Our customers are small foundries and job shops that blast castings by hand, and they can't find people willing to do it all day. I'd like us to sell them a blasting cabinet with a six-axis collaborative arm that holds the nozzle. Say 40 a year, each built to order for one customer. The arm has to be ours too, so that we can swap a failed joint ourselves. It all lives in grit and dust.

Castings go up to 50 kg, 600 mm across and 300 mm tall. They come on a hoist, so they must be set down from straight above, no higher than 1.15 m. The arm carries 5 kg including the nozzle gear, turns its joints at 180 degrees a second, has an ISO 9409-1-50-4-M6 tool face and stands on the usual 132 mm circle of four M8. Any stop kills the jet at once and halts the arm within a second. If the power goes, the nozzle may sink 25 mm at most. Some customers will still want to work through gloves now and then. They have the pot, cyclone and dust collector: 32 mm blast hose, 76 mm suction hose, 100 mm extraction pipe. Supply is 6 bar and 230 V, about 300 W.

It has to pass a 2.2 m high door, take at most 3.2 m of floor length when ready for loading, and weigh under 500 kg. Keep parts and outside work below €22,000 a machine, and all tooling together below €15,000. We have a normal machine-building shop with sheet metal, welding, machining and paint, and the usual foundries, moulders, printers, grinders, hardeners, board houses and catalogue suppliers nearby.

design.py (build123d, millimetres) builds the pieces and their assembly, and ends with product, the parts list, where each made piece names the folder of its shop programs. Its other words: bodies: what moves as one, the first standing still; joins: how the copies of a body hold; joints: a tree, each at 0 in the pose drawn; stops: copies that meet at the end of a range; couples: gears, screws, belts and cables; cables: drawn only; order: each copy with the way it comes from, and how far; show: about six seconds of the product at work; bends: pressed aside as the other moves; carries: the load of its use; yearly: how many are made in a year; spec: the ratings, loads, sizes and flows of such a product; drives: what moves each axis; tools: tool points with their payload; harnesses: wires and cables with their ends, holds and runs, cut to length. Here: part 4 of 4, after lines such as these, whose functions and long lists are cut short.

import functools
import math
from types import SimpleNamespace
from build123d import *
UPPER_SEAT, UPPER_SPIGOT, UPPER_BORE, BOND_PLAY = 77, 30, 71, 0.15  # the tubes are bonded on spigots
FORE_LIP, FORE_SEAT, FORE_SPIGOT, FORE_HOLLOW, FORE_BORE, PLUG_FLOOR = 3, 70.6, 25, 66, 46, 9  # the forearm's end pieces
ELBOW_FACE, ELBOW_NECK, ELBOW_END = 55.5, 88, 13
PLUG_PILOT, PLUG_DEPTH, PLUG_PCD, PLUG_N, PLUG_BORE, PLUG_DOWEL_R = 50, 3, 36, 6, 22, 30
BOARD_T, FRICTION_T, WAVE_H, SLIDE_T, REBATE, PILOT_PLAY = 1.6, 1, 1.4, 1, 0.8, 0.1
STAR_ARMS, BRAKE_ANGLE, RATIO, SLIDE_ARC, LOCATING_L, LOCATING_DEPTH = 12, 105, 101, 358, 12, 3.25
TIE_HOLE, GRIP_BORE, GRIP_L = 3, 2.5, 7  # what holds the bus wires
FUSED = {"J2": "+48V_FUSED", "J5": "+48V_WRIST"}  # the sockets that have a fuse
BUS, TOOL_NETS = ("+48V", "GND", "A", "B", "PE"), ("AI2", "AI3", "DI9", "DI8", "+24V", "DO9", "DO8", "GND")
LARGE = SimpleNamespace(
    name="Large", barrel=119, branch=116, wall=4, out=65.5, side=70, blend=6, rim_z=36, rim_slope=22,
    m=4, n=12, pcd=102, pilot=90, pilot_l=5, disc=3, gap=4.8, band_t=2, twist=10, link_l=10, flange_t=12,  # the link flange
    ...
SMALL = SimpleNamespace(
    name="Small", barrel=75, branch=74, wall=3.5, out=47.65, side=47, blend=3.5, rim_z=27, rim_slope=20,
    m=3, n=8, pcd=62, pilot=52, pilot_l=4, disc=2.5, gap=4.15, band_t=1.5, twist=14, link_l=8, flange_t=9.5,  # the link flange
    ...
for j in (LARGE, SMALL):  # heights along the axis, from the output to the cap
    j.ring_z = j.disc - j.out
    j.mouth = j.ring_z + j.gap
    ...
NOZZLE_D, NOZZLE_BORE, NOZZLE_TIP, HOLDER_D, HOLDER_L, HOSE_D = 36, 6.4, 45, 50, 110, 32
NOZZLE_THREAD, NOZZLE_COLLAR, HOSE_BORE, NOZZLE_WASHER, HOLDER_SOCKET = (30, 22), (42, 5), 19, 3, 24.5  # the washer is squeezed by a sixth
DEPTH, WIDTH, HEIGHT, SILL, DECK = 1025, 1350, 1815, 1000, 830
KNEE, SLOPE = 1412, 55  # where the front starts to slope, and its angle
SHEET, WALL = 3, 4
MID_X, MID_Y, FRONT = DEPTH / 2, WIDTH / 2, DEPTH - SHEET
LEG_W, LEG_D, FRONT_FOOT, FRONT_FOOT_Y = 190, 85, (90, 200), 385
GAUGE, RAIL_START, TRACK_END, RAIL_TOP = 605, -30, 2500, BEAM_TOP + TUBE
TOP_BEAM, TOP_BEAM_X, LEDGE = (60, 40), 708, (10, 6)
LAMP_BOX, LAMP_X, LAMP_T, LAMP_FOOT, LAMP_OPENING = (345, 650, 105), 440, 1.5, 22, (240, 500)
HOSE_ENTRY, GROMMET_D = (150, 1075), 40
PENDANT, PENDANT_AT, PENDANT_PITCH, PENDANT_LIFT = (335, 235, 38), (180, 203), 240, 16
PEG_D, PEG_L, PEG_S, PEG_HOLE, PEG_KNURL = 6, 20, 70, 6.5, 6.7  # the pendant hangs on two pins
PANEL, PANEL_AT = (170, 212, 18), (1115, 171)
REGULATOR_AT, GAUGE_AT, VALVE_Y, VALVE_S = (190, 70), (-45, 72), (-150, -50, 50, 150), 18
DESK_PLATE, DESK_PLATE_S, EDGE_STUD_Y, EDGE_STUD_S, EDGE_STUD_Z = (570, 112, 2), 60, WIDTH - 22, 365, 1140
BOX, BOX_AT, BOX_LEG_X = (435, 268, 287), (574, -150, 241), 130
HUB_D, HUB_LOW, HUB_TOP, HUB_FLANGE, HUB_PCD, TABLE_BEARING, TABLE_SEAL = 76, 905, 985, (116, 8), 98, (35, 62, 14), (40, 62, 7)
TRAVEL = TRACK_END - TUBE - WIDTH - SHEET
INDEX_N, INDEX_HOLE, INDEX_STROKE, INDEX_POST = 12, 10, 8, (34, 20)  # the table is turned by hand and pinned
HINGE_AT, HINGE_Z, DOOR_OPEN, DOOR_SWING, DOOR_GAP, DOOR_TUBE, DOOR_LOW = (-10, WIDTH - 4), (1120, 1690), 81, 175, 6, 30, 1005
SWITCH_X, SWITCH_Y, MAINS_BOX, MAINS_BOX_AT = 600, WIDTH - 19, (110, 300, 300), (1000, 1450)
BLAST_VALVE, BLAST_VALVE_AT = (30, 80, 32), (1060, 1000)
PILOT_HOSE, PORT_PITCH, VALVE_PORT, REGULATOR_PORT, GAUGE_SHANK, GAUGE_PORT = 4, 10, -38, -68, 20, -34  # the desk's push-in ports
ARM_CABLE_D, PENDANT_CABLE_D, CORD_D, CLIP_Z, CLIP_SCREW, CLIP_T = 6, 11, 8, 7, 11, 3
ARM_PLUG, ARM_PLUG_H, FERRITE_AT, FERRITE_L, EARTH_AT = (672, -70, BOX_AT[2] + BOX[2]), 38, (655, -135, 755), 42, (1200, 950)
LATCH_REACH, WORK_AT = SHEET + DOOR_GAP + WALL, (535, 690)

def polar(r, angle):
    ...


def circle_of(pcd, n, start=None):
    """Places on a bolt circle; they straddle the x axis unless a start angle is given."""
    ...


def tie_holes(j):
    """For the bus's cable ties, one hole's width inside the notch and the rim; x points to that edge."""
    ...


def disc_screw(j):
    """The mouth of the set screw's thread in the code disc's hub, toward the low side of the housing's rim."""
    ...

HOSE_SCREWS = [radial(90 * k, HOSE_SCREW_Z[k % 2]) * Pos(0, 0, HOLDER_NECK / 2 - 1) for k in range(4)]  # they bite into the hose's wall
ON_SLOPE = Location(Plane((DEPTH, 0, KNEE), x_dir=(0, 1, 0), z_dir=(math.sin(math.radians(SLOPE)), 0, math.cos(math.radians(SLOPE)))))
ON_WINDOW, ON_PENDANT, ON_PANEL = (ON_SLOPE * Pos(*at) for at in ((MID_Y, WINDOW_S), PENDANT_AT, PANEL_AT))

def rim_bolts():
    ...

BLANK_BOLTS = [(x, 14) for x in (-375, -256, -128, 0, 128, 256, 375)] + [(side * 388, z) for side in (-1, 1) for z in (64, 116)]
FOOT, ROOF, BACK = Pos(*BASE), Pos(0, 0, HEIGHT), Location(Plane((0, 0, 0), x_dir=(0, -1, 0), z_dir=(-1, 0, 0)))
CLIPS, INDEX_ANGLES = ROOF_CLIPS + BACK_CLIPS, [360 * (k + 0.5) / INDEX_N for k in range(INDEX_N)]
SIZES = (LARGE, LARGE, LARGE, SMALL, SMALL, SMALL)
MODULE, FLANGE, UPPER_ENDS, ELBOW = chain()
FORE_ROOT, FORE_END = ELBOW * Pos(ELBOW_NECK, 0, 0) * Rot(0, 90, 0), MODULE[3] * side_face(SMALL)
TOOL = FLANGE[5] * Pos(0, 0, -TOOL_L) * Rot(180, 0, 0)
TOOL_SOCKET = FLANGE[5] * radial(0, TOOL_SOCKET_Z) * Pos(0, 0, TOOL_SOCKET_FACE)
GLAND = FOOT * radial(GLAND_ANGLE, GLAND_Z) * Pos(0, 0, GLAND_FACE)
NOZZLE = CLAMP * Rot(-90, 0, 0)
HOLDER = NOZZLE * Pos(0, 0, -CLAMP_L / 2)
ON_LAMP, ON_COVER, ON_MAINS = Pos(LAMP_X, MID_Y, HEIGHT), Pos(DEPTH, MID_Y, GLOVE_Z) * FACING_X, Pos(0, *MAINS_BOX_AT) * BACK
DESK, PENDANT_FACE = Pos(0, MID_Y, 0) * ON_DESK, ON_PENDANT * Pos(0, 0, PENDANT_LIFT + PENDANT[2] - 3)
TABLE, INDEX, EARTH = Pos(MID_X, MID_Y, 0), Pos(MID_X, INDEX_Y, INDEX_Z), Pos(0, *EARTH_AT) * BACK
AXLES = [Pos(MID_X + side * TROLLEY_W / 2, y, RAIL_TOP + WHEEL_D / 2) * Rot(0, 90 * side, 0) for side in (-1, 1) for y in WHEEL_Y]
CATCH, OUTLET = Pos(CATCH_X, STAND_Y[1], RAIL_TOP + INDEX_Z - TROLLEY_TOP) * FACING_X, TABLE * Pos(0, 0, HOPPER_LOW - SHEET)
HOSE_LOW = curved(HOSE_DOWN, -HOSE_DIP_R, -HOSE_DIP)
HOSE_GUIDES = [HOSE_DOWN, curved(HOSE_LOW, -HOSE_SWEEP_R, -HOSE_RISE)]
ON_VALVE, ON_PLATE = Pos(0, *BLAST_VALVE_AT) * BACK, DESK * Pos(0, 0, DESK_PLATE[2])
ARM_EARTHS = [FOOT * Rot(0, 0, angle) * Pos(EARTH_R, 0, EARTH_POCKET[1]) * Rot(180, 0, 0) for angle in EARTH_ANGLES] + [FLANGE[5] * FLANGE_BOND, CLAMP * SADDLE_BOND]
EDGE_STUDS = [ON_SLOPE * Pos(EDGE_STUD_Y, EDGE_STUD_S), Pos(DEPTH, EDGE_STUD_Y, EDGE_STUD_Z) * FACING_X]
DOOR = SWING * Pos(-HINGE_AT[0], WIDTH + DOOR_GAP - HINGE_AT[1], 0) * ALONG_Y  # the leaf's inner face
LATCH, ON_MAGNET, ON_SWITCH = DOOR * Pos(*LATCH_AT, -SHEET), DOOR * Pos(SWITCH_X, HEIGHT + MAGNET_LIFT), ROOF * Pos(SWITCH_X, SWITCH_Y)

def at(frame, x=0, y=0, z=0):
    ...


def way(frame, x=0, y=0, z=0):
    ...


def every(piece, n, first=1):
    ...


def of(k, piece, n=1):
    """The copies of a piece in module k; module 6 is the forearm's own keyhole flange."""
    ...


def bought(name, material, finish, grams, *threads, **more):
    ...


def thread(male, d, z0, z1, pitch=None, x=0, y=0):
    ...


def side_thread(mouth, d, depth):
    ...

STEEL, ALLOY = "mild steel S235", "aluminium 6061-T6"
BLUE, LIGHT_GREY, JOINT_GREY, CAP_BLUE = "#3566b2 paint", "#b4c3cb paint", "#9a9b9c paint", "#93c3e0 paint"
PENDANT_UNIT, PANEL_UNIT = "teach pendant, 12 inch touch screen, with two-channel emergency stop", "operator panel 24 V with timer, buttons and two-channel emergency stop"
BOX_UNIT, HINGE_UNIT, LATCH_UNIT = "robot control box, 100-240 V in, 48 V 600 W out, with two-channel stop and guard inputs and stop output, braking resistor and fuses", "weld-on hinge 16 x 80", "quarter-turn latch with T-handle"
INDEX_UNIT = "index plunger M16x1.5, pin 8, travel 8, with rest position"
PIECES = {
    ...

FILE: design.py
    "Nozzle holder": bought("nozzle holder for 32 x 19 blast hose, nylon", "PA6", "#d9b80f plastic", 110, thread(False, NOZZLE_THREAD[0], 0, -HOLDER_SOCKET, 3.5),
                            *[side_thread(mouth, 4, 4) for mouth in HOSE_SCREWS]),
    "Suction elbow": bought("butt-weld elbow 90 degrees, 76.1 x 2.9, radius 95, EN 10253", STEEL, BLUE, 780),
    "Stand foot": bought("adjustable machine foot M12 x 80, base 60, 500 kg", "steel, PA6", "zinc steel", 110, thread(True, 12, 22, 102)),
    "Pane": bought("toughened glass 470 x 300 x 6", "glass", "clear", 2100),
    "Star knob": bought("star knob 32, M6 threaded bush, DIN 6336", "PA6-GF30, steel bush", "black plastic", 11, thread(False, 6, 0, 12)),
    "Rivet nut": bought("blind rivet nut M6, reduced head, sheet 0.5-3, steel", "zinc steel", "zinc steel", 3.4, thread(False, 6, -4.5, -11), set=True),
    "Diamond pin": bought("locating pin DIN 6321 C 8 x 10, hardened and ground, shank 6 n6", "hardened steel", "bright steel", 3.7),
    "Index body": bought(INDEX_UNIT, "zinc steel", "zinc steel", 45, thread(True, 16, -1, -26, 1.5)), "Index pin": bought(INDEX_UNIT, "steel pin, blackened, with a pa6 knob", "black", 35),
    "Lamp": bought("LED luminaire 230 V 50 W, IP65, toughened glass, flange with gasket", "aluminium, glass", "white", 3200),
    "Grommet": bought("rubber grommet for a 40 mm hole, bore 32", "rubber", "black rubber", 9),
    "Regulator": bought("pilot pressure regulator, 0.5 to 10 bar, panel mounting, push-in ports for 4 mm hose", "zinc, POM", "#b9b5b0 plastic", 450, thread(True, 52, 0, 14, 1.5)),
    "Regulator nut": bought("panel nut M52 x 1.5", "PA6", "black plastic", 10, thread(False, 52, 0, 9, 1.5)),
    "Gauge": bought("pressure gauge 63, back entry G1/4, 10 bar", "stainless steel", "chrome", 130, thread(True, 13.16, 0, -GAUGE_SHANK, 1.337)),
    "Gauge fitting": bought("female push-in fitting G1/4 for 4 mm hose, 10 bar", "brass", "nickel", 28, thread(False, 13.16, 0, 8, 1.337)),
    "Gauge nut": bought("lock nut G1/4", "brass", "nickel", 5, thread(False, 13.16, 0, 5, 1.337)),
    "Needle valve": bought("needle valve with push-in ports for 4 mm hose, 10 bar, panel mounting M12 x 1", "brass", "nickel", 60, thread(True, 12, 0, 8, 1)),
    "Valve nut": bought("panel nut M12 x 1", "brass", "nickel", 4, thread(False, 12, 0, 4, 1)),
    "Control box": bought(BOX_UNIT, "sheet steel", "#23292c paint", 13500), "Control box door": bought(BOX_UNIT, "sheet steel", "#98a2a6 paint", 1500),
    "Pendant shell": bought(PENDANT_UNIT, "PC-ABS", "#a9d6ee plastic", 1050), "Pendant bezel": bought(PENDANT_UNIT, "aluminium", "#dde1e4 paint", 250),
    "Pendant screen": bought(PENDANT_UNIT, "glass", "#a4a7ab plastic", 170), "Pendant stop collar": bought(PENDANT_UNIT, "PA6", "yellow plastic", 10),
    "Pendant stop": bought(PENDANT_UNIT, "PA6", "#e0482a plastic", 20), "Operator panel": bought(PANEL_UNIT, "aluminium", "#c4c7c9 paint", 800),
    "Panel stop collar": bought(PANEL_UNIT, "PA6", "yellow plastic", 10), "Panel stop": bought(PANEL_UNIT, "PA6", "#e0482a plastic", 20),
    "Mains box": bought("switch box 230 V with isolator, fuses, 24 V supply and three two-channel safety relays", "sheet steel", LIGHT_GREY, 6000),
    "Cable clip": bought("screw-on cable clip, 8 mm", "PA6", "black plastic", 1.2),
    "Arm plug": bought("locking plug of the arm's cable, 4 pins and earth, 12 A", "PA6", "white plastic", 40), "Ferrite": bought("clip-on ferrite for a 6.5 mm cable", "ferrite in nylon", "white plastic", 110),
    "Wheel circlip": bought("shaft circlip DIN 471 15 x 1", "spring steel", "blackened steel", 0.7, flexible=True),
    "Spindle circlip": bought("shaft circlip DIN 471 35 x 1.5", "spring steel", "blackened steel", 4, flexible=True),
    "Workpiece": bought("aluminium casting to be blasted", "aluminium", "#9c9a8e paint", 4000, prop=True),
    "Hinge pin half": bought(HINGE_UNIT, STEEL, BLUE, 105), "Hinge eye half": bought(HINGE_UNIT, STEEL, BLUE, 50),
    "Latch body": bought(LATCH_UNIT, "zinc", "chrome", 35, thread(True, 22, 0, LATCH_REACH - 0.2, 1.5)),
    "Latch handle": bought(LATCH_UNIT, "zinc", "black plastic", 90, thread(False, 6, LATCH_REACH + 3.5, LATCH_REACH - 10)),
    "Latch tongue": bought("cam for quarter-turn latch, 44 long, 8 square", "steel", "zinc steel", 28),
    "Latch nut": bought("panel nut M22 x 1.5", "steel", "zinc steel", 10, thread(False, 22, 0, 5, 1.5)),
    "Door switch": bought("coded magnetic safety switch 24 V, two contacts, shut within 10 mm, open beyond 22", "PBT", "red plastic", 40),
    "Door magnet": bought("coded actuator magnet for safety switch", "PBT", "red plastic", 25),
}

# ---------------------------------------------------------------- The product: bodies, joins and joints
AXES = ("base", "shoulder", "elbow", "wrist 1", "wrist 2", "wrist 3")
LINKS = ("frame", "shoulder link", "upper arm", "forearm", "first wrist link", "second wrist link", "tool")
HOUSING_LINK, OUTPUT_LINK = (1, 2, 2, 3, 4, 5), (0, 1, 3, 4, 5, 6, 3)
LOCATING = ("Locating screw-1", "Locating screw-2", "Locating screw-3", *every("Locating screw", 4, 6))
BODIES = {name: [] for name in LINKS}
JOINS, JOINTS, COUPLES, DRIVES = [], [], [], []


def join(kind, one, *others):
    JOINS.extend([one, other, kind] for other in others)


def cap_screws(k):
    return of(k, "cap screw", 3) if SIZES[k] is SMALL else of(k, "cap screw", 2) + every("Long cap screw", 2, 2 * k + 1)


def readers(k):
    return [f"Magnet reader-{k + 1}", f"Disc reader-{k + 1}"]


for k, (j, axis, frame) in enumerate(zip(SIZES, AXES, MODULE)):
    one = lambda *pieces: [of(k, piece)[0] for piece in pieces]
    link, posts = LINKS[HOUSING_LINK[k]], len(j.posts)
    BODIES[link] += (one("housing", "cap", "cap gasket", "bearing plate", "drive board", "gear case", "stator", "shaft seal", "preload washer", "solenoid") + of(k, "bearing outer", 2)
                     + of(k, "gear screw", j.n) + of(k, "board standoff", posts) + of(k, "cap standoff", posts) + cap_screws(k) + readers(k))
    BODIES[LINKS[OUTPUT_LINK[k]]] += one("gear output", "output flange", "cable tube", "magnet ring", "wire bush") + of(k, "ring screw", j.n)
    BODIES[f"{axis} rotor"] = (one("motor shaft", "rotor", "wave generator", "inner seal", "guide bush", "brake shim", "circlip", "code disc") + [f"Disc screw-{k + 1}"]
                               + of(k, "brake spring", j.nest) + of(k, "friction ring", 2) + of(k, "bearing inner", 2))
    BODIES[f"{axis} pin"], BODIES[f"{axis} star"] = one("brake pin"), one("brake star")
    join("glue", *one("housing", "stator"), of(k, "bearing outer", 2)[0])  # the front bearing takes the wave generator's thrust, both ways
    join("press", *one("housing", "shaft seal"))
    join("glue", *one("motor shaft", "rotor"))
    join("press", *one("motor shaft", "wave generator", "guide bush"), *of(k, "bearing inner", 2))
    join("press", *one("wave generator", "inner seal"))
    join("press", *one("cable tube", "output flange"))  # flush with the pilot's end
    join("glue", *one("cap", "cap gasket"))
    join("solder", *one("drive board"), *readers(k))
    line = {"at": at(frame, z=j.seat - 10), "axis": way(frame, z=1)}
    JOINTS += [{"name": axis, "type": "hinge", "on": LINKS[k], "moves": LINKS[k + 1], **line, "range": [-360, 360]},
               {"name": f"{axis} motor", "type": "hinge", "on": link, "moves": f"{axis} rotor", **line},
               {"name": f"{axis} brake slip", "type": "hinge", "on": f"{axis} rotor", "moves": f"{axis} star", "at": at(frame, z=j.star_z), "axis": line["axis"],
                "holds_by": [of(k, "friction ring", 2)[1], *one("brake star")]},  # the brake spring presses both rings on it
               {"name": f"{axis} brake", "type": "slide", "on": link, "moves": f"{axis} pin", "at": at(frame, *polar(j.pin_r, BRAKE_ANGLE), j.plate_top), "axis": line["axis"],
                "range": [-j.stroke, 0], "holds_by": one("solenoid", "brake pin")}]  # the coil holds the pin up against the unit's spring
    COUPLES.append({"follows": f"{axis} motor", "drive": axis, "ratio": -RATIO if k < 2 else RATIO, "between": one("wave generator", "gear output"), "unit": True})
    # Rated as the gear is at 2000 rpm. Blasting asks 35 N m of the shoulder; 5 kg on top of the nozzle ask 107.7 at full reach (wrist 1: 9.4), within the gears' mean-load limits of 108 and 11.
    DRIVES.append({"joint": axis, "by": one("stator", "rotor"), "rated": 67 if j is LARGE else 7.8, "peak": 150 if j is LARGE else 28, "speed": 180, "brake": True})
for k, j in enumerate((*SIZES, SMALL)):
    BODIES[LINKS[OUTPUT_LINK[k]]] += of(k, "link screw", j.n) + of(k, "O-ring") + of(k, "slide ring") + of(k, "band") + [LOCATING[k]]  # ring and band float in their gap
BODIES["upper arm"] += ["Upper arm tube-1", *every("Upper arm flange", 2), *every("Upper arm screw", 24), *every("Large O-ring", 2, 4), *every("Locating screw", 2, 4)]
BODIES["forearm"] += ["Elbow bend-1", "Elbow wire grip-1", "Forearm plug-1", "Forearm tube-1", "Forearm tie-1", "Forearm flange-1", "Forearm dowel-1", *every("Forearm screw", PLUG_N)]
BODIES["tool"] += ["Tool flange-1", "Tool board-1", *every("Tool board spacer", 2), *every("Tool board screw", 2), "Tool socket-1", "Socket cap-1", "Tool adapter-1", "Tool dowel-1",
                   *every("Adapter screw", 4), "Nozzle saddle-1", *every("Saddle screw", 2), "Nozzle clamp-1", *every("Clamp screw", 2), "Nozzle-1", "Nozzle washer-1", "Nozzle holder-1",
                   *every("Hose screw", len(HOSE_SCREWS)), "Tool wire grip-1", *every("Arm earth washer", 2, 3), *every("Arm earth screw", 2, 3)]
DOOR_BARS = ["Hinge stile-1", "Latch stile-1", "Door rail-1", "Door brace-1"]
DOOR_LININGS = ["Lower door lining-1", "Upper door lining-1"]
BODIES |= {
    "trolley": ["Trolley-1", *every("Trolley rib", 2), "Shutter-1", "Shutter lip-1", "Index post-1", "Index body-1", "Trolley handle-1", "Catch lug-1", "Table hub-1", "Table seal-1",
                *every("Table bearing outer", 2), *every("Wheel bearing inner", 8), *[copy for piece in ("Hub bolt", "Axle", "Axle bolt", "Wheel circlip") for copy in every(piece, 4)]],
    "table": ["Table-1", "Table skirt-1", "Spindle-1", "Spindle circlip-1", "Workpiece-1", *every("Table rib", 4), *every("Table bearing inner", 2)],
    "door": ["Door leaf-1", "Door seal-1", *every("Door buffer", 2), *DOOR_LININGS, *DOOR_BARS, *every("Hinge eye half", 2), "Latch body-1", "Latch nut-1", "Door magnet-1", *every("Magnet screw", 2), *every("Switch nut", 2, 3)],
    "latch": ["Latch handle-1", "Latch tongue-1", "Latch bolt-1"], "index pin": ["Index pin-1"], "catch pin": ["Index pin-2"],
    "pendant": [f"Pendant {part}-1" for part in ("shell", "bezel", "screen", "stop collar", "stop")],
    **{f"wheel {k}": [f"Wheel-{k}", f"Wheel cap-{k}", *every("Wheel bearing outer", 2, 2 * k - 1)] for k in (1, 2, 3, 4)},
}
JOINTS += [
    {"name": "trolley", "type": "slide", "on": "frame", "moves": "trolley", "at": [MID_X, MID_Y, RAIL_TOP], "axis": [0, 1, 0], "range": [0, TRAVEL], "lifts_off": True, "after": {"door": 120 - DOOR_OPEN}},
    {"name": "turntable", "type": "hinge", "on": "trolley", "moves": "table", "at": [MID_X, MID_Y, HUB_TOP], "axis": [0, 0, 1],
     "after": {"index": INDEX_STROKE}, "holds_by": ["Index pin-1", "Table skirt-1"]},
    {"name": "index", "type": "slide", "on": "trolley", "moves": "index pin", "at": at(INDEX), "axis": [0, 1, 0], "range": [0, INDEX_STROKE],
     "holds_by": ["Index body-1", "Index pin-1"]},  # by the unit's own spring
    {"name": "trolley catch", "type": "slide", "on": "frame", "moves": "catch pin", "at": at(CATCH), "axis": [1, 0, 0], "range": [-INDEX_STROKE, 0],
     "after": {"door": 120 - DOOR_OPEN, "trolley": TRAVEL}, "holds_by": ["Index body-2", "Index pin-2"]},  # drawn in its rest position; let go, it springs into the catch lug
    {"name": "pendant", "type": "slide", "on": "frame", "moves": "pendant", "at": at(ON_PENDANT, z=PENDANT_LIFT), "axis": way(ON_PENDANT, z=1), "range": [0, PEG_L + 10], "loose": True},
    {"name": "door", "type": "hinge", "on": "frame", "moves": "door", "at": [*HINGE_AT, HINGE_Z[0]], "axis": [0, 0, 1], "range": [-DOOR_OPEN, DOOR_SWING - DOOR_OPEN], "lifts_off": True},
    {"name": "latch", "type": "hinge", "on": "door", "moves": "latch", "at": at(LATCH), "axis": way(LATCH, z=1), "range": [0, 90],
     "holds_by": ["Latch body-1", "Latch handle-1"]},  # by the unit's own spring washer and, when shut, by the door's seal
    *[{"name": f"wheel {k}", "type": "hinge", "on": "trolley", "moves": f"wheel {k}", "at": at(axle, z=20), "axis": [1, 0, 0]} for k, axle in enumerate(AXLES, 1)],
]
COUPLES += [{"follows": f"wheel {k}", "drive": "trolley", "between": [f"Wheel-{k}", f"Rail-{(k + 1) // 2}"], "friction": True} for k in (1, 2, 3, 4)]

HOPPER = every("Hopper end", 2) + every("Hopper side", 2)
join("weld", "Deck-1", *every("Leg", 4), *HOPPER, "Arm wall-1", "Door wall-1", "Back wall-1", "Front panel-1", *every("Sill beam", 2), "Recess desk-1")
join("weld", "Hopper floor-1", *HOPPER, "Suction elbow-1")
join("weld", "Suction elbow-1", "Suction spigot-1")
join("weld", "Backing frame-1", *every("Hose guide", 2), "Sill beam-1", *every("Rail", 2))
join("weld", "Sill lid-1", "Arm wall-1", "Backing frame-1", *every("Sill cheek", 2))
join("weld", "Sill gusset-1", "Arm wall-1", "Sill lid-1")
join("weld", "Stand beam-1", "Index post-2")
join("weld", "Hood-1", "Arm wall-1", "Door wall-1", "Back wall-1", "Ledge-1", "Top beam-1", "Inlet baffle-1", "Pendant bracket-1")
join("weld", "Back wall-1", "Arm wall-1", "Door wall-1", "Extraction port-1", *every("Hinge pin half", 2))
join("weld", "Front panel-1", "Leg-2", "Leg-4", "Ledge-1", "Recess desk-1", *every("Front foot", 2))
join("weld", "Recess desk-1", *every("Recess cheek", 2))
join("weld", "Top beam-1", *every("Beam cap", 2))
join("weld", "Low rail-1", "Leg-1", "Leg-2")
for k in (1, 2):
    legs = every("Stand leg", 2, 2 * k - 1)
    join("weld", f"Hopper end-{k}", *every("Hopper side", 2))
    join("weld", f"Sieve bar-{k}", *every("Hopper side", 2))
    join("weld", f"Frame post-{k}", f"Leg-{k}", *every("Frame rail", 2))
    join("weld", f"Frame rail-{k}", f"Rail sleeve-{k}", f"Rail sleeve-{k + 2}")
    join("weld", f"Sill cheek-{k}", "Sill beam-1", "Backing frame-1", "Arm wall-1")
    join("weld", f"Rail-{k}", *every("Sill beam", 2), f"Rail end-{k}", "Stand beam-1", legs[0])
    join("weld", "Stand beam-1", f"Track stop-{k}", legs[1])
    join("weld", f"Stand tie-{k}", *legs)
    join("weld", f"Column web-{k}", "Column tube-1", "Column plate-1")
for k in (1, 2, 3, 4):
    join("weld", f"Stand leg-{k}", f"Stand pad-{k}")
    join("weld", f"Table rib-{k}", "Table-1", "Spindle-1")
    join("press", *BODIES[f"wheel {k}"])
join("weld", "Column tube-1", "Column flange-1", "Column cap-1")
join("weld", "Trolley-1", "Shutter-1", "Index post-1", *every("Trolley rib", 2))
join("weld", "Shutter-1", "Shutter lip-1", "Trolley handle-1", "Catch lug-1")
join("weld", "Table-1", "Spindle-1", "Table skirt-1")
join("weld", "Door leaf-1", *DOOR_BARS, *every("Hinge eye half", 2))
# Structural epoxy, cured cold in a jig that clocks the two ends by their notches and dowel hole; 150 N m shears it at about 1 MPa.
# The butting faces are masked in anodising and take a bead of silver-filled epoxy, which drains the tubes' charge.
join("glue", "Upper arm tube-1", *every("Upper arm flange", 2))
join("glue", "Forearm tube-1", "Forearm plug-1", "Forearm flange-1")
join("press", "Column flange-1", "Foot dowel-1", "Diamond pin-1")
join("press", "Elbow bend-1", "Forearm dowel-1", "Elbow wire grip-1")
join("press", "Tool adapter-1", "Tool dowel-1")
join("press", *of(5, "cable tube"), "Tool wire grip-1")
join("press", "Table hub-1", *every("Table bearing outer", 2), "Table seal-1")
# Studs and nuts that are pressed into each sheet before it is welded or painted, by the face that they lie in.
CLINCHED = {
    "Hood-1": [every("Small stud", 6) + every("Mounting stud", 4) + every("Lamp box stud", 4), every("Long stud", 4, 13) + every("Panel stud", 4), every("Long stud", 12)],
    "Back wall-1": [every("Small stud", 8, 7) + every("Mounting stud", 4, 5) + ["Earth stud-1"], every("Clinch nut", 3, 16)],
    "Pendant bracket-1": [every("Pendant peg", 2)], "Backing frame-1": [every("Clinch nut", 11)], "Shelf-1": [every("Clinch nut", 4, 12)],
}
for sheet, faces in CLINCHED.items():
    join("press", sheet, *sum(faces, []))
join("press", "Hood-1", *every("Switch stud", 2), *every("Edge stud", 2))  # close to a seam: set with a hand yoke after welding
join("stake", "Low rail-1", *every("Rivet nut", 2))  # the collar is drawn up from above
join("rests", "Pane-1", "Window seal-1", *every("Pane rest", 2))
join("rests", "Sieve-1", *every("Sieve bar", 2))
join("tie", "Forearm tie-1", "Forearm tube-1")
join("rests", "Workpiece-1", "Table-1")
join("clamp", "Nozzle-1", "Nozzle clamp-1")
join("glue", "Back wall-1", "Lining-1")
join("glue", "Hood-1", "Window seal-1", *every("Pane rest", 2))
join("glue", "Window frame-1", "Window seal-2")
join("glue", "Door leaf-1", "Door seal-1", *every("Door buffer", 2), *DOOR_LININGS)

# ---------------------------------------------------------------- The product: order of assembly
ABOVE, BELOW, NEAR, FAR, BEHIND, AHEAD = [0, 0, 1], [0, 0, -1], [0, -1, 0], [0, 1, 0], [-1, 0, 0], [1, 0, 0]


def put(names, side=None, travel=60):
    return {"put": [names] if isinstance(names, str) else names, **({"from": side, "travel": travel} if side else {})}


def led(names, *moves):
    return {**put(names), "path": list(moves)}


def stretch(names):
    return {"put": names, "in_place": "opened"}  # slit rings are opened; O-rings and bands are stretched over


def group(name, *steps):
    return {"group": name, "steps": list(steps)}


def clinched(sheet, *sides):
    return group(sheet[:-2].lower(), put(sheet), *[put(names, side, 30) for names, side in zip(CLINCHED[sheet], sides)])


def module_steps(k):
    """A joint module is built and run in on the bench; its shaft is backed from above while the wave generator is pressed on."""
    j, axis, top, bottom = SIZES[k], AXES[k], way(MODULE[k], z=1), way(MODULE[k], z=-1)
    above, below = (lambda piece, n=1, side=side: put(of(k, piece, n), side, 140) for side in (top, bottom))
    (front, rear), rings, posts = zip(of(k, "bearing inner", 2), of(k, "bearing outer", 2)), of(k, "friction ring", 2), len(j.posts)
    return [
        group(f"{axis} shaft", put(of(k, "motor shaft")), above("guide bush"), above("rotor"), above("brake shim"), *[put(name, top, 140) for name in of(k, "brake spring", j.nest)],
              put(rings[0], top), above("brake star"), put(rings[1], top), above("circlip"), put(list(front), bottom), put(list(rear), top)),
        group(f"{axis} flange", put(of(k, "output flange")), above("cable tube"), stretch(of(k, "O-ring"))),
        group(f"{axis} disc", put(of(k, "code disc")), put(f"Disc screw-{k + 1}", way(MODULE[k] * disc_screw(j), z=1), 20)),
        group(f"{axis} board", put(of(k, "drive board")), put(readers(k), bottom)),
        group(f"{axis} cap", put(of(k, "cap")), below("cap gasket")),
        group(f"{axis} module", put(of(k, "housing")), below("shaft seal"), above("stator"), put(f"@{axis} shaft", top, 140), above("preload washer"), above("bearing plate"),
              above("board standoff", posts), put(of(k, "solenoid") + of(k, "brake pin"), top), put(of(k, "gear case") + of(k, "gear output") + of(k, "wave generator"), bottom),
              below("gear screw", j.n), below("inner seal"), put(f"@{axis} flange", bottom, 120), below("ring screw", j.n), put(f"@{axis} disc", top), above("magnet ring"), above("wire bush"),
              put(f"@{axis} board", top), above("cap standoff", posts)),
    ]


def wheel_steps(k):
    """Both bearings are pressed into the wheel by their outer rings; the axle slides in."""
    outward = way(AXLES[k - 1], z=1)
    return group(f"wheel {k}", put(f"Wheel-{k}"), *[put([f"Wheel bearing {ring}-{n}" for ring in ("outer", "inner")], outward) for n in (2 * k - 1, 2 * k)],
                 put(f"Axle-{k}", way(AXLES[k - 1], z=-1)), put(f"Wheel circlip-{k}", outward), put(f"Wheel cap-{k}", outward))


def link_screws(k):
    return put(of(k, "link screw", (*SIZES, SMALL)[k].n), way((*FLANGE, FORE_END)[k], z=1), 20)


def couple(k, name, sense):
    """Heads through the keyholes, a twist, the locating screw, then slide ring and band. sense: 1 if the flange comes, -1 if the screws do."""
    j, frame = (*SIZES, SMALL)[k], (*FLANGE, FORE_END)[k]
    return [{**put(name, way(frame, z=sense), 30), "turn": {"at": at(frame), "axis": way(frame, z=1), "angle": -sense * j.twist}},
            put(LOCATING[k], way(frame, x=1), 30), stretch(of(k, "slide ring")), stretch(of(k, "band"))]


def earth_screws(*numbers):
    return [put(f"Arm earth {piece}-{n}", way(ARM_EARTHS[n - 1], z=1), 20) for n in numbers for piece in ("washer", "screw")]


def upper_arm_screws(k):
    """Beside the tube, half of the ring from each side."""
    half = LARGE.n // 2
    return [led(every("Upper arm screw", half, (2 * k + n) * half + 1), way(UPPER_ENDS[k], z=60), way(UPPER_ENDS[k], y=side * 90), way(MODULE[1], z=300)) for n, side in enumerate((1, -1))]


OUT, INTO_DOOR, TOOL_OUT, DESK_UP, DESK_DOWN = way(ON_SLOPE, z=1), way(DOOR, z=1), way(TOOL, z=1), way(DESK, z=1), way(DESK, z=-1)
# Each weldment is painted before anything is bolted or glued to it; the tops of rails and table, and the earth points, stay bare.
# The arm's screws take thread locker, which also seals the locating screws' holes.
ORDER = [
    clinched("Hood-1", BELOW, way(ON_SLOPE, z=-1), BEHIND), clinched("Back wall-1", AHEAD, BEHIND), clinched("Pendant bracket-1", way(ON_SLOPE, z=-1)),
    clinched("Backing frame-1", FAR), clinched("Shelf-1", BELOW),
    put("Deck-1"), *[put(name, BELOW) for name in HOPPER], put("Hopper floor-1", BELOW), put("Suction elbow-1", BELOW, 30), put("Suction spigot-1", BEHIND), put(every("Sieve bar", 2), ABOVE, 500),
    put(["Leg-1", "Leg-2"], NEAR, 100), put(["Leg-3", "Leg-4"], FAR, 100),
    put(every("Frame post", 2), NEAR), put(every("Frame rail", 2), NEAR), put(every("Rail sleeve", 4), NEAR), put("Low rail-1", FAR), put(every("Sill beam", 2), ABOVE), put(every("Rail", 2), ABOVE), put("Stand beam-1", FAR),
    put([*every("Rail end", 2), *every("Track stop", 2), "Index post-2"], ABOVE), put(every("Stand leg", 4), AHEAD), put(every("Stand tie", 2), AHEAD), put(every("Stand pad", 4), AHEAD), put(["Arm wall-1", "Door wall-1"], ABOVE),
    put(every("Sill cheek", 2), FAR), put("@backing frame", ABOVE, 150), put(every("Hose guide", 2), FAR), put("Sill lid-1", ABOVE, 150), put("Sill gusset-1", ABOVE, 150),
    put("Recess desk-1", AHEAD, 120), put(every("Recess cheek", 2), AHEAD, 120), put("Front panel-1", AHEAD),
    put(every("Front foot", 2), BEHIND), put("Ledge-1", AHEAD), put("@back wall", BEHIND), put(["Extraction port-1", *every("Hinge pin half", 2)], BEHIND), put("@hood", OUT),
    put(["Top beam-1", "Inlet baffle-1"], ABOVE), put(every("Beam cap", 2), ABOVE), put("@pendant bracket", OUT), led(every("Switch stud", 2), [0, 0, -80], [0, 100, 0]),
    *[led(f"Edge stud-{k}", way(place, z=-80), [0, 100, 0]) for k, place in enumerate(EDGE_STUDS, 1)], put("Cover nut-13", OUT), led("Sieve-1", [0, 0, 700], [0, 1000, 0]),
    *[step for k in (1, 2, 3, 4) for step in (group(f"foot {k}", put(f"Stand foot-{k}"), put(f"Stand lock nut-{k}", ABOVE, 80)), put(f"@foot {k}", BELOW))],
    led("Blanking plate-1", [0, -50, 0], [0, 0, 60]), put(every("Blanking bolt", len(BLANK_BOLTS)), NEAR),
    put("Lining-1", AHEAD), *[led(names, [100, 0, 0], [0, 0, -200], [0, -1400, 0]) for names in ("Lining strip-1", every("Strip bolt", 3))],
    put("Grommet-1", BEHIND), *[led(f"Grommet-{k}", way(guide, z=-20), [0, 70, 0], [0, 0, 150], [0, -300, 0]) for k, guide in enumerate(HOSE_GUIDES, 2)],
    put("Rim-1", NEAR), put(every("Rim bolt", len(rim_bolts())), NEAR),
    *[led(f"Rim nut-{k}", [0, 20, 0], [(MID_X - x) / 2, 0, (KNEE - z) / 2], [0, -120, 0]) for k, (x, z) in enumerate(rim_bolts(), 1)],
    put("Glove cover-1", AHEAD), put([*every("Cover nut", 12), "Cover nut-14"], AHEAD), put(["Window seal-1", *every("Window spacer", 4)], OUT), put(every("Pane rest", 2), OUT),
    put("Pane-1", OUT), put("Window seal-2", OUT), put("Window frame-1", OUT),
    put(every("Star knob", 4), OUT), put("Lamp-1", ABOVE), put(every("Mounting nut", 4), ABOVE),
    put("Desk plate-1", DESK_UP, 120), put(every("Desk screw", 4), DESK_UP, 120), put(every("Desk nut", 4), DESK_DOWN, 20),
    put(["Regulator-1", *every("Needle valve", 4)], DESK_DOWN, 80), put(["Regulator nut-1", "Gauge-1", *every("Valve nut", 4)], DESK_UP, 80), put("Gauge nut-1", DESK_DOWN, 20),
    put("Gauge fitting-1", DESK_DOWN, 20),
    group("table", put("Table-1"), put(every("Table rib", 4), BELOW), put("Spindle-1", BELOW), put("Table skirt-1", BELOW)),
    group("hub", put("Table hub-1"), put(["Table bearing outer-1", "Table bearing inner-1"], BELOW), put(["Table bearing outer-2", "Table bearing inner-2"], ABOVE), put("Table seal-1", ABOVE)),
    *[wheel_steps(k) for k in (1, 2, 3, 4)],
    group("trolley", put("Trolley-1"), put(every("Trolley rib", 2), BELOW), put("Index post-1", ABOVE), put("Shutter-1", FAR), put("Shutter lip-1", ABOVE), put(["Trolley handle-1", "Catch lug-1"], FAR),
          *[put(name, way(axle, z=side)) for k, axle in enumerate(AXLES, 1) for name, side in ((f"@wheel {k}", 1), (f"Axle bolt-{k}", -1))],
          put("@hub", ABOVE, 90), put(every("Hub bolt", 4), BELOW), put("@table", ABOVE, 100), put("Spindle circlip-1", BELOW), put(["Index body-1", "Index pin-1"], FAR)),
    led("@trolley", [0, TRAVEL - 10, 0], [0, 0, 150], [0, 200, 0]), put(["Index body-2", "Index pin-2"], AHEAD, 40),
    group("door", put("Door leaf-1"), put(DOOR_BARS[:2], INTO_DOOR), put(DOOR_BARS[2:], INTO_DOOR), put(every("Hinge eye half", 2), INTO_DOOR), put(["Door seal-1", *every("Door buffer", 2), *DOOR_LININGS], INTO_DOOR),
          put(["Latch body-1", "Latch handle-1"], way(DOOR, z=-1)), *[put(name, INTO_DOOR) for name in ("Latch nut-1", "Latch tongue-1", "Latch bolt-1", "Door magnet-1", every("Magnet screw", 2))],
          put(every("Switch nut", 2, 3), way(DOOR, z=-1))),
    put("@door", ABOVE), put("Door switch-1", ABOVE), put(every("Switch nut", 2), ABOVE), put("Mains box-1", BEHIND), put(every("Mounting nut", 4, 9), BEHIND),
    put("Earth lock washer-1", BEHIND), put("Earth nut-1", BEHIND), *[put(every(piece, 6, first), side) for piece in ("Cable clip", "Small nut") for first, side in ((1, ABOVE), (7, BEHIND))],
    put("Blast valve-1", BEHIND), put(every("Small nut", 2, 13), BEHIND), put("Lamp box-1", ABOVE), put(every("Mounting nut", 4, 5), ABOVE),
    put(["Operator panel-1", "Panel stop collar-1", "Panel stop-1"], OUT), put(every("Panel nut", 4), OUT),
    put(every("Rivet nut", 2), ABOVE), put("@shelf", ABOVE), put(every("Shelf bolt", 2), ABOVE), put(["Control box-1", "Control box door-1"], NEAR, 320), put(every("Box bolt", 4), ABOVE, 20),
    put(BODIES["pendant"], OUT),
    group("column", put("Column tube-1"), put("Column flange-1", ABOVE), put("Column cap-1", BELOW), put(every("Column web", 2), FAR), put("Column plate-1", FAR), put(["Foot dowel-1", "Diamond pin-1"], ABOVE)),
    put("@column", NEAR), *[led(every("Column bolt", 2, first), [0, -67, 0], [side * 150, 0, 0], [0, -200, 0]) for first, side in ((1, -1), (3, 1))],
    *[led(f"Column nut-{k}", [0, 20, 0], [150, 0, 0], [0, 0, 80 if k % 2 else -80], [0, -350, 0]) for k in (1, 2, 3, 4)],
    *[step for k in range(6) for step in module_steps(k)],
    group("arm foot", put("Foot-1"), put("Foot gland-1", way(GLAND, z=1)), *earth_screws(1, 2)),
    put("@arm foot", ABOVE), put(every("Foot bolt", 4), ABOVE), led("Arm plug-1", [0, 0, 30], [0, -250, 0]), put("Ferrite-1", NEAR, 200),  # plug and ferrite come on the cable
    link_screws(0), *couple(0, "@base module", 1), link_screws(1), *couple(1, "@shoulder module", 1),
    group("upper tube", put("Upper arm tube-1"), *[put(f"Upper arm flange-{k}", way(end, z=-1)) for k, end in enumerate(UPPER_ENDS, 1)], stretch(every("Large O-ring", 2, 4))),
    put("@upper tube", way(UPPER_ENDS[0], z=1)), put("Locating screw-4", way(UPPER_ENDS[0], x=1), 30), *upper_arm_screws(0),
    put("@elbow module", way(UPPER_ENDS[0], z=1)), put("Locating screw-5", way(UPPER_ENDS[1], x=1), 30), *upper_arm_screws(1),
    group("elbow bend", put("Elbow bend-1"), put("Forearm dowel-1", way(FORE_ROOT, z=1)), led("Elbow wire grip-1", way(ELBOW, x=-70), way(ELBOW, z=90)), link_screws(2)),
    *couple(2, "@elbow bend", -1),
    group("forearm tube", put("Forearm tube-1"), put("Forearm plug-1", way(FORE_ROOT, z=-1)), put("Forearm flange-1", way(FORE_ROOT, z=1)), stretch(of(6, "O-ring"))),
    put("@forearm tube", way(FORE_ROOT, z=1)), put(every("Forearm screw", PLUG_N), way(FORE_ROOT, z=1), 280),
    *[step for seam, k in ((6, 3), (3, 4), (4, 5)) for step in (group(f"{AXES[k]} joint", put(f"@{AXES[k]} module"), link_screws(seam)), *couple(seam, f"@{AXES[k]} joint", -1))],
    put("Tool wire grip-1", TOOL_OUT, 20),
    group("tool flange", put("Tool flange-1"), *[put(name, way(TOOL, z=-1)) for name in (every("Tool board spacer", 2), "Tool board-1", every("Tool board screw", 2))],
          put("Tool socket-1", way(TOOL_SOCKET, z=1)), link_screws(5)), *couple(5, "@tool flange", -1),

    *[put(names, way(MODULE[k], z=1), 45) for k in range(6) for names in (f"@{AXES[k]} cap", cap_screws(k))],
    group("adapter", put("Tool adapter-1"), put("Tool dowel-1", way(TOOL, z=-1))),
    *[put(name, TOOL_OUT) for name in ("@adapter", every("Adapter screw", 4), "Nozzle saddle-1", every("Saddle screw", 2), "Nozzle-1", "Nozzle clamp-1", every("Clamp screw", 2))],
    group("holder", put("Nozzle holder-1"), put("Nozzle washer-1", way(NOZZLE, z=1), 30), *[put(f"Hose screw-{k}", way(HOLDER * mouth, z=1), 15) for k, mouth in enumerate(HOSE_SCREWS, 1)]),
    put("@holder", way(NOZZLE, z=-1), 30), *earth_screws(3, 4), put("Socket cap-1", way(TOOL_SOCKET, z=1), 15), {"put": ["Forearm tie-1"], "in_place": "tied"}, put("Workpiece-1", FAR, 900),
]

# ---------------------------------------------------------------- The product: wiring
# 230 V, 6 A: mains lead > isolator and fuses in the mains box > lamp (50 W) and control box (250 W, 600 W at most).
# 48 V, 4.2 A, peaks of 12 A: control box > arm cable > the six drive boards, one after the other > tool board. An RS-485 pair runs with it.
# Its fuses are slow: 6 A in the box (AWG20), 5 A at J2 of each large board (AWG22), 2 A at the elbow's J5 and at J2 of each small board (AWG24, JST PH).
# Each drive board: its bridge feeds the motor at J3 (large 8.5 A, small 1.2 A), its switch the brake's solenoid at J4, its 3.3 V the two readers under it.
# 24 V, 0.6 A: tool board > tool socket. 24 V, 1 A: mains box > operator panel and door switch, and through two contacts of each safety relay > blast valve (3 W).
# Panel stop, door and pendant stop each open two channels of a safety relay of their own. The safety link carries three two-channel loops, all pulse-tested for shorts:
# the panel stop's relay > the box's emergency input; the door's relay > its safeguard input; the box's pendant-stop contacts > the third relay. RUN and BLAST only command.
# Any of the three relays drops the blast valve at once; the control box ramps the arm to rest within 0.5 s,
# then cuts the 48 V, so that all brake pins drop (stop category 1). The box's braking resistor stays on the arm's side of that cut, and each large board has a clamp diode.
# Earth: mains box > back wall > rails > steel wheels > trolley > table; control box > arm cable's core and screen > foot > the bus's fifth core, past every bearing and bonded seam,
# > a plated pad on each board > its standoff or screw > each housing and the tool flange > bonding lead > saddle > the nozzle's jacket. The blast hose is antistatic, and earthed at the pot.
BUS_COLOURS, PHASE_COLOURS = ("red", "black", "white", "orange", "green-yellow"), {"U": "yellow", "V": "green", "W": "blue"}
CORE_COLOURS = ("white", "brown", "green", "yellow", "grey", "pink", "blue", "red",
                "black", "violet", "grey-pink", "red-blue", "white-green", "brown-green", "white-yellow", "yellow-brown")  # DIN 47100
BUS_WIRE = ((20, 4.2), (22, 3.4), (22, 2.2), (24, 1.5), (24, 1.1), (24, 0.7), (24, 0.35))  # AWG and amps of each stretch
HARNESSES = []


def harness(name, ends, runs, holds=None, **more):
    HARNESSES.append({"name": name, "ends": ends, "holds": holds or {}, "runs": runs, **more})


def plug(k, ref, **more):
    return {"board": of(k, "drive board")[0], "ref": ref, "keyed": "by reach", **more}


def end(copy, by, place, out, **more):
    return {"on": copy, "by": by, "at": list(place), "out": out, **more}


def through(frame, *points):
    return [at(frame, *p) for p in points]


def bus_wires(n, a, b, plus=BUS[0]):
    gauge, amps = BUS_WIRE[n]
    sizes = [(f"AWG{gauge}", amps)] * 2 + [("AWG28 twisted pair", 0.05)] * 2 + [(f"AWG{gauge}", 0)]
    return [[net, f"{a}.{pin}", f"{b}.{pin}", f"{size} PTFE flex {colour}", load] for pin, (net, colour, (size, load)) in enumerate(zip((plus, *BUS[1:]), BUS_COLOURS, sizes), 1)]


# From each socket: the length and the way to its tie, and the way on from there. J1 and J5 make a loop under the cap and go down the cable tube;
# J2 goes down through the notches to the side face.
LARGE_LEAD, LARGE_LOOP = [(-14, -25, 44), (-12, -42, 41)], [(14, -45, 44), (18, -30, 52), (12, -13, 56), (2, -2, 48)]
BUS_WAYS = {
    ("Large", "J1"): (66, [(-15, -8, 43), *LARGE_LEAD], LARGE_LOOP),
    ("Large", "J5"): (120, [(20, 24, 55), (0, 18, 53), (-14, 2, 48), *LARGE_LEAD], LARGE_LOOP),
    ("Large", "J2"): (50, [(36, 12, 61), (41, 20, 52), (42, 15, 41)], [(45, -1, 37), (48, 0, 28), (50, 3, 16), (55, 2, 5), (66, 0, 0)]),
    ("Small", "J1"): (39, [(-21, 2, 48), (-26, 9, 45), (-26, 16, 38)], [(-14, 27, 39), (-4, 26, 47), (6, 19, 52), (13, 5, 53), (12, -12, 53), (1, -15, 52), (-2, -5, 48), (0, 0, 40)]),
    ("Small", "J2"): (32, [(19, 8, 48), (24, 13, 44), (25, 9, 37.5)], [(27, -1, 34), (30, 1, 26), (32, 4, 13), (36, 1, 2)]),
}


def board_tie(k, n):
    """Through a hole in the board and round its edge: at the notch (0) or the rim (1)."""
    j = SIZES[k]
    frame = MODULE[k] * tie_holes(j)[n]
    return {"tie": of(k, "drive board")[0], "at": at(frame, TIE_HOLE, 0, j.board_z + BOARD_T + 1.6), "along": way(frame, y=1 if n and j is LARGE else -1)}


def mount(copy, frame, x, y, z):
    return {"by": "tape", "on": copy, "at": at(frame, x, y, z), "along": way(frame, z=1)}  # a tie on a bonded mount


def tail(k, ref, after=None, **more):
    """One end of a stretch of the bus: its plug, the tie that takes all pull and twist off the crimps, and its way out of the module."""
    j = SIZES[k]
    length, lead, onward = BUS_WAYS[j.name, ref]
    tube = [] if ref == "J2" else [(0, 0, j.board_z - 8), (0, 0, 0), (0, 0, 15 - j.out)]
    late = {"after": after} if after else {}
    return SimpleNamespace(plug=plug(k, ref, **late, **more), tie=board_tie(k, ref != "J2") | late, lead=[length, *through(MODULE[k], *lead)], way=through(MODULE[k], *onward, *tube))


def sleeved(*via):
    return {"via": list(via), "cover": "braid"}


def bus(n, a, b, between, after, holds=None):
    """Across a joint the fine-stranded wires lie loose between two holds, so that they bear its twist; only A and B are laid up as a pair."""
    plus = ">".join(dict.fromkeys(FUSED.get(side.plug["ref"], BUS[0]) for side in (a, b)))
    harness(f"Bus {n}", {"a": a.plug, "b": b.plug}, [["a", *a.lead, "tie a"], *between, ["b", *b.lead, "tie b"]],
            {"tie a": a.tie, "tie b": b.tie, **(holds or {})}, wires=bus_wires(n, "a", "b", plus), after=after)


def lug(n, **out):
    return end(f"Arm earth screw-{n}", "ring M4", at(ARM_EARTHS[n - 1], z=0.5), way(ARM_EARTHS[n - 1], **out), row=way(ARM_EARTHS[n - 1], z=1), after=f"Arm earth screw-{n}")


b = tail(0, "J1", fitted_in_place=True)
harness("Arm cable", {"box": {**end("Control box-1", "M17 5", at(Pos(ARM_PLUG), z=ARM_PLUG_H), ABOVE), "drawn": "Arm plug-1"},
                      "strip": {"by": "strip", "at": at(GLAND, z=-32), "along": way(GLAND, z=-1)}, "b": b.plug, "earth": lug(1, x=-1), "bond": lug(2, x=-1)},
        [["box", 205, "ferrite", 318, at(GLAND, 22, 0, 42), "gland", 40, "strip"], ["strip", 60, "earth"], ["strip", 85, "bond"],
         ["strip", 310, *through(FOOT, (22, -8, 7), (5, -20, 4), (-14, -12, 1), (-6, 0, 5), (0, 0, 20)), *b.way[::-1], "tie"], ["b", *b.lead, "tie"]],
        {"ferrite": {"by": "Ferrite-1", "at": list(FERRITE_AT), "along": ABOVE}, "gland": {"by": "Foot gland-1", "at": at(GLAND, z=8), "along": way(GLAND, z=-1)}, "tie": b.tie},
        cables=[{"kind": "5x0.5 screened flex cable, thin-wall cores, white", "d": ARM_CABLE_D, "from": "box", "to": "strip",
                 "cores": [[net, str(pin), str(pin), colour, amps] for pin, ((net, *_, amps), colour) in enumerate(zip(bus_wires(0, "", ""), BUS_COLOURS), 1)]}],
        wires=bus_wires(0, "strip", "b")[:-1] + [["PE", start, stop, "AWG20 PTFE flex green-yellow"] for start, stop in (("strip.5", "earth.1"), ("bond.1", "b.5"))], after="@base module")
a, b = tail(0, "J2"), tail(1, "J1")
bus(1, a, b, [["tie a", 265, *a.way, *b.way[::-1], "tie b"]], "@shoulder module")
a, b = tail(1, "J2", "@upper tube"), tail(2, "J2", "@elbow module")
bus(2, a, b, [["tie a", 88, *a.way[:2], "root"], sleeved("root", 255, "tip"), ["tip", 88, *b.way[1::-1], "tie b"]], "Upper arm flange-2",
    {name: mount(f"Upper arm flange-{n}", frame, 0, (UPPER_BORE / 2 - 2) * (-1) ** n, 20) for n, (name, frame) in enumerate(zip(("root", "tip"), UPPER_ENDS), 1)})
a, b = tail(2, "J5"), tail(3, "J2", "@wrist 1 joint")
bus(3, a, b, [["tie a", 345, *a.way, *through(ELBOW, (0, 0, 45), (10, 0, 12), (50, 0, 0)), "root"], sleeved("root", 282, "tip"), ["tip", 70, *b.way[::-1], "tie b"]], "@forearm tube",
    {"root": {"by": "Elbow wire grip-1", "at": at(FORE_ROOT, z=3 - ELBOW_END), "along": way(FORE_ROOT, z=1)}, "tip": mount("Forearm flange-1", FORE_END, 2 - FORE_BORE / 2, 0, -1)})
for k in (3, 4):
    a, b = tail(k, "J1", fitted_in_place=True), tail(k + 1, "J2")
    bus(k + 1, a, b, [["tie a", 246, *a.way, *b.way[::-1], "tie b"]], f"@{AXES[k + 1]} joint")
a = tail(5, "J1", fitted_in_place=True)
b = SimpleNamespace(plug={"board": "Tool board-1", "ref": "J1"}, tie={"by": "Tool wire grip-1", "at": at(FLANGE[5], z=-1), "along": TOOL_OUT},
                    lead=[46, *through(FLANGE[5], (0, -7, -10), (6, -13, -10), (11, -7, -11), (4, -1, -13))])
bus(6, a, b, [["tie a", 198, *a.way, "tie b"]], "Tool wire grip-1")
harness("Nozzle bond", {"flange": lug(3, y=1), "saddle": lug(4, x=1)}, [["flange", 110, "saddle"]], wires=[["PE", "flange.1", "saddle.1", "1.5 mm2 flex green-yellow"]], after="Arm earth screw-4")

for k, (j, axis, frame) in enumerate(zip(SIZES, AXES, MODULE)):
    large, top = j is LARGE, j.board_z + BOARD_T
    (mx, my, _), (bx, by, _), coil, drop = j.plugs["J3"], j.plugs["J4"], polar(j.pin_r, BRAKE_ANGLE), j.notch[0] + 5
    harness(f"{axis.capitalize()} motor leads",
            {"coils": end(*of(k, "stator"), "lead", at(frame, j.stator_d / 2 - 2.2, 0, j.stack_z + j.stack + 3), way(frame, x=1), row=way(frame, y=1), pitch=j.m / 2), "plug": plug(k, "J3", after=f"@{axis} board")},
            [{"via": ["coils", 80 if large else 60, *through(frame, (drop + 1, -3, j.deck), (drop, -5, top), (drop - 1, my / 2 - 1, top + (18 if large else 12)), ((drop + mx) / 2, my, top + (23 if large else 16))), "plug"], "dressed": True}],
            wires=[[net, f"coils.{pin}", f"plug.{pin}", f"AWG{18 if large else 24} PTFE {colour}", 8.5 if large else 1.2] for pin, (net, colour) in enumerate(PHASE_COLOURS.items(), 1)], after=of(k, "stator")[0])
    harness(f"{axis.capitalize()} brake leads",
            {"coil": end(*of(k, "solenoid"), "lead", at(frame, *coil, j.plate_top + j.coil[1]), way(frame, z=1), row=way(frame, x=1), pitch=2), "plug": plug(k, "J4")},
            [["coil", 28, at(frame, (coil[0] + bx) / 2, (coil[1] + by) / 2, top + 15), "plug"]],
            wires=[[net, f"coil.{pin}", f"plug.{pin}", "AWG26 PTFE violet", round(j.brake_watts / 48, 2)] for pin, net in enumerate(("+48V", "BRAKE"), 1)], after=f"@{axis} board")
harness("Tool socket leads", {"socket": end("Tool socket-1", "lead", at(TOOL_SOCKET, z=-5), way(TOOL_SOCKET, z=-1), pins={str(n): at(TOOL_SOCKET, *p, -5) for n, p in enumerate(circle_of(3.4, 8), 1)}),
                              "plug": {"board": "Tool board-1", "ref": "J2", "fitted_in_place": True}}, [["socket", 20, "plug"]],
        wires=[[net, f"socket.{pin}", f"plug.{pin}", f"AWG28 PTFE {colour}", 0.6] for pin, (net, colour) in enumerate(zip(TOOL_NETS, CORE_COLOURS), 1)], after="Tool socket-1")

MAINS = [("L", "brown"), ("N", "blue"), ("PE", "green-yellow")]


def cord(name, kind, a, b, via, cores=(), amps=0.1, d=CORD_D, **more):
    """One cable of the cabinet; the names on its way are clips."""
    # An end by "mould" passes its unit's own gland to terminals inside
    clips = {hold: CLIPS[int(hold.split("-")[1]) - 1] for hold in via if isinstance(hold, str)}
    cable = {"kind": kind, "d": d, "from": "a", "to": "b", **({"cores": [[net, str(n), str(n), colour, amps] for n, (net, colour) in enumerate(cores, 1)]} if cores else {"amps": amps})}
    harness(name, {"a": a, "b": b}, [["a", *via, "b"]], {hold: {"by": hold, "at": at(frame, z=CLIP_Z), "along": way(frame, y=1)} for hold, frame in clips.items()}, cables=[cable], **more)


def mains_box(y, side):
    """A gland in the top (1) or the bottom (-1) of the mains box."""
    return end("Mains box-1", "mould", (-MAINS_BOX[0] / 2, MAINS_BOX_AT[0] + y, MAINS_BOX_AT[1] + side * MAINS_BOX[2] / 2), [0, 0, side])


def under_the_box(x, y, by):
    return end("Control box-1", by, at(Pos(BOX_AT), x, y), BELOW)


def signals(*nets):
    return list(zip(nets, CORE_COLOURS))


def channels(*loops):
    """Each safety loop has two channels, and each channel its own two cores."""
    return [f"{loop}{n} {core}" for loop in loops for n in (1, 2) for core in ("out", "in")]


cord("Mains lead", "3x1.5 cable", {"by": "open", "at": [-150, 1330, CORD_D / 2], "out": NEAR}, mains_box(100, -1), [1515, [-110, 1150, 40], [-60, 1100, 600]], MAINS, 3)
cord("Lamp cord", "3x1 cable", end("Lamp-1", "mould", at(ON_LAMP, 100, -LAMP_OPENING[1] / 2 - 5, 13), NEAR), mains_box(-110, -1),
     [440, at(ROOF, LAMP_X + 100, 330, 10), at(ROOF, LAMP_X + 100, 110, 5), "Cable clip-1", 362, "Cable clip-2", 335, [10, 60, HEIGHT + 8], [-16, 100, HEIGHT - 35], "Cable clip-7", 700, [-10, 350, 1300],
      "Cable clip-8", 390, [-40, 840, 1190]], MAINS, 0.3, after="Small nut-12")
cord("Blast valve cord", "2x0.5 cable", mains_box(BLAST_VALVE_AT[0] - MAINS_BOX_AT[0], -1), end("Blast valve-1", "mould", at(ON_VALVE, 0, BLAST_VALVE[1] / 2, 18), ABOVE),
     [275], signals("VALVE", "0V"), 0.13, 5)
cord("Door switch cord", "4x0.75 cable", end("Door switch-1", "mould", at(ROOF, SWITCH_X - 30, SWITCH_Y, CLIP_Z), BEHIND), mains_box(110, 1),
     [116, "Cable clip-3", 361, "Cable clip-4", 450, [-40, 1280, HEIGHT], [-55, 1140, 1700]], signals(*channels("DOOR")))
cord("Panel cord", "8x0.34 cable", end("Operator panel-1", "mould", at(ON_PANEL, 40, PANEL[1] / 2 - 4, 11), way(ON_PANEL, y=1)), mains_box(40, 1),
     [555, at(ON_PANEL, 50, 280, 15), at(ROOF, TOP_BEAM_X, PANEL_AT[0] + 70, TOP_BEAM[1] + 14), "Cable clip-5", 362, "Cable clip-6", 445, [-40, 1195, HEIGHT], [-55, 1065, 1700]],
     signals("+24V", "0V", "START", "BLAST", *channels("STOP")), 0.3)
cord("Box supply", "3x1.5 cable", mains_box(-40, -1), under_the_box(-185, 200, "C13"),
     [560, [-30, 950, 930], "Cable clip-9", 491, "Cable clip-10", 1110, [-15, 200, 790], [40, 150, 560], [200, 130, 200], [330, 90, 115]], MAINS, 2.7)
cord("Safety link", "16x0.25 cable", mains_box(20, -1), under_the_box(-185, 245, "mould"),
     [625, [-30, 1000, 915], "Cable clip-11", 491, "Cable clip-12", 1035, [-10, 230, 770], [45, 180, 560], [200, 160, 220], [330, 120, 150]],
     signals("+24V", "0V", "RUN", "BLAST", *channels("CABINET_STOP", "GUARD", "PENDANT_STOP")), d=8.3)
cord("Pendant cable", "teach pendant cable", end("Pendant shell-1", "mould", at(ON_PENDANT, 0, -PENDANT[1] / 2, PENDANT_LIFT + 20), way(ON_PENDANT, y=-1)), under_the_box(-150, 40, "mould"),
     [4100, [1040, 215, 1340], [1037, 260, 1165], [1045, 230, 1000], [1035, 175, 795], [1035, 190, 615], [1035, 130, 305], [1040, 55, 110], [1090, -10, 25], [1195, -30, 6], [1240, 25, 6],
      [1245, 160, 6], [1205, 350, 6], [1135, 490, 6], [1020, 540, 6], [900, 440, 6], [895, 300, 15], [960, 250, 30], [1040, 240, 40], [1130, 230, 30], [1210, 200, 25], [1240, 130, 25],
      [1210, 60, 30], [1070, -15, 60], [980, -20, 55], [850, -30, 10], [735, -100, 6], [590, -115, 6], [460, -110, 60], [420, -110, 140]],
     amps=1, d=PENDANT_CABLE_D)
harness("Earth strap", {"a": mains_box(135, -1) | {"by": "lead"}, "b": end("Earth stud-1", "ring M5", at(EARTH, z=0.6), ABOVE, row=BEHIND)}, [["a", 365, "b"]],
        wires=[["PE", "a.1", "b.1", "2.5 mm2 green-yellow"]])

# Pilot air: regulator, gauge and needle valves work on the pressure pot, which stands apart. "tape" is a tie on an adhesive mount
# One hose brings the pot's air to the blast valve, a second takes it to the pot's sprung inlet and exhaust valves: without current it vents, and the jet stops.
PILOTS_AT = sorted([("Regulator-1", *REGULATOR_AT, REGULATOR_PORT, 2), ("Gauge fitting-1", *GAUGE_AT, DESK_PLATE[2] + GAUGE_PORT, 1),
                    *[(f"Needle valve-{n}", y, VALVE_S, VALVE_PORT, 2) for n, y in enumerate(VALVE_Y, 1)]], key=lambda unit: unit[1])
harness("Pilot air", {"pot": {"by": "open", "at": [-260, WIDTH - 110, 600], "out": AHEAD},
                      "Blast valve-1": end("Blast valve-1", "fitting", at(ON_VALVE, 0, -BLAST_VALVE[1] / 2, 18), BELOW, row=FAR, pitch=14),
                      **{copy: end(copy, "fitting", at(DESK, x, y, z), DESK_DOWN, row=FAR, pitch=PORT_PITCH) for copy, x, y, z, _ in PILOTS_AT}},
        [*[[copy, (280, 185, 250, 200, 170, 175)[n], f"fork {max(n, 1)}"] for n, (copy, *_) in enumerate(PILOTS_AT)], *[[f"fork {n}", 60, f"fork {n + 1}"] for n in range(1, 5)],
         {"via": ["fork 5", 335, "front", 650, "back", 305, "valve fork", 150, "pot"], "cover": "spiral"}, ["Blast valve-1", 470, [-18, 1110, 720], "valve fork"]],
        {**{f"fork {n}": {"at": [900, MID_Y + 60 * n, 600], "along": FAR} for n in range(1, 6)}, "valve fork": {"at": [-110, WIDTH - 110, 600], "along": BEHIND},
         "front": {"by": "tape", "on": "Leg-4", "at": [FRONT - LEG_W, WIDTH - LEG_D - 10, 600], "along": BEHIND}, "back": {"by": "tape", "on": "Leg-3", "at": [SHEET + LEG_W, WIDTH - LEG_D - 10, 600], "along": BEHIND}},
        cables=[{"kind": "PU hose 4x2.5", "d": PILOT_HOSE, "from": copy, "to": "pot"} for copy, *_, ports in PILOTS_AT for _ in range(ports)]
        + [{"kind": "PU hose 4x2.5", "d": PILOT_HOSE, "from": a, "to": b} for a, b in (("pot", "Blast valve-1"), ("Blast valve-1", "pot"))])

# The door is shut and latched; the nozzle sweeps flange, foot, flank and top of the work from about 200 mm and goes home; the door opens.
BLAST_PASSES = [(17, 17, -6, 30, -33, 5), (16, 25, 3, 24, -43, -28), (39, 41, -35, 7, -99, -10), (16, 16, -5, 52, -5, 36), (0, 0, 0, 0, 0, 0)]
CYCLE = [({"door": -DOOR_OPEN}, 0.6), ({"latch": 90}, 0.2), *[(dict(zip(AXES, angles)), 1.2) for angles in BLAST_PASSES], ({"latch": 0}, 0.2), ({"door": 0}, 0.6)]

product = {
    "name": "Robot blasting cabinet with a six-axis collaborative arm",
    "yearly": 40,
    "pieces": PIECES, "bodies": BODIES, "joins": JOINS, "joints": JOINTS, "couples": COUPLES, "drives": DRIVES, "order": ORDER, "harnesses": HARNESSES,
    "stops": [{"joint": "trolley", "at": 0, "between": ["Shutter-1", "Door wall-1"]}, {"joint": "trolley", "at": TRAVEL, "between": ["Shutter-1", "Track stop-1"]},
              {"joint": "door", "at": -DOOR_OPEN, "between": ["Door buffer-1", "Door wall-1"]}],
    "bends": [["Door seal-1", "Door wall-1"], ["Door seal-1", "Shutter lip-1"]],
    "tools": [{"on": "Tool flange-1", "at": at(TOOL), "payload_kg": 5}],  # adapter, clamp and nozzle, 1.4 kg, count toward these 5 kg
    "carries": [{"on": ["Table-1"], "newtons": 500}],
    # The blast hose, 32 x 19, comes from the pressure pot and is screwed into the holder; pot, cyclone and filter stand apart and are left out
    "cables": [{"d": HOSE_D, "finish": "black rubber", "through": [
        ["frame", [-1110, 1000, 17], [1, 0.55, 0]], ["frame", [-710, 1110, 17], [1, -0.3, 0]], ["frame", [-210, 890, 35], [0.45, -1, 0]], ["frame", [-305, 405, 75], [-0.1, -1, 0.1]],
        ["frame", [-270, 215, 430], [-0.15, 0.5, 1]], ["frame", [-265, 325, 810], [0.45, -0.15, 1]], ["frame", [0, *HOSE_ENTRY], [1, 0, 0]],
        *[["frame", at(place), way(place, z=1)] for place in (HOSE_GUIDES[0], HOSE_LOW, HOSE_GUIDES[1])], ["frame", [590, 140, 1220], [-1, 0.3, 0.8]], ["frame", [455, 140, 1525], [0.25, -0.35, 1]],
        ["frame", [620, 40, 1685], [1, -0.1, 0.3]], ["tool", at(HOLDER, z=-HOLDER_L), way(NOZZLE, z=1)]]}],
    "show": [{"move": move, "seconds": seconds} for move, seconds in CYCLE],
    "spec": {"grams": 440000, "volts": 230, "watts": 300, "mates": [["Tool flange-1", "PCD 50"], ["Foot-1", "PCD 132"]],
             "flows": [{"of": "air", "bar": 6, "in": at(HOLDER, z=-HOLDER_SOCKET - 3), "out": at(NOZZLE, z=NOZZLE_TIP - 2), "bore": 6}]},
}
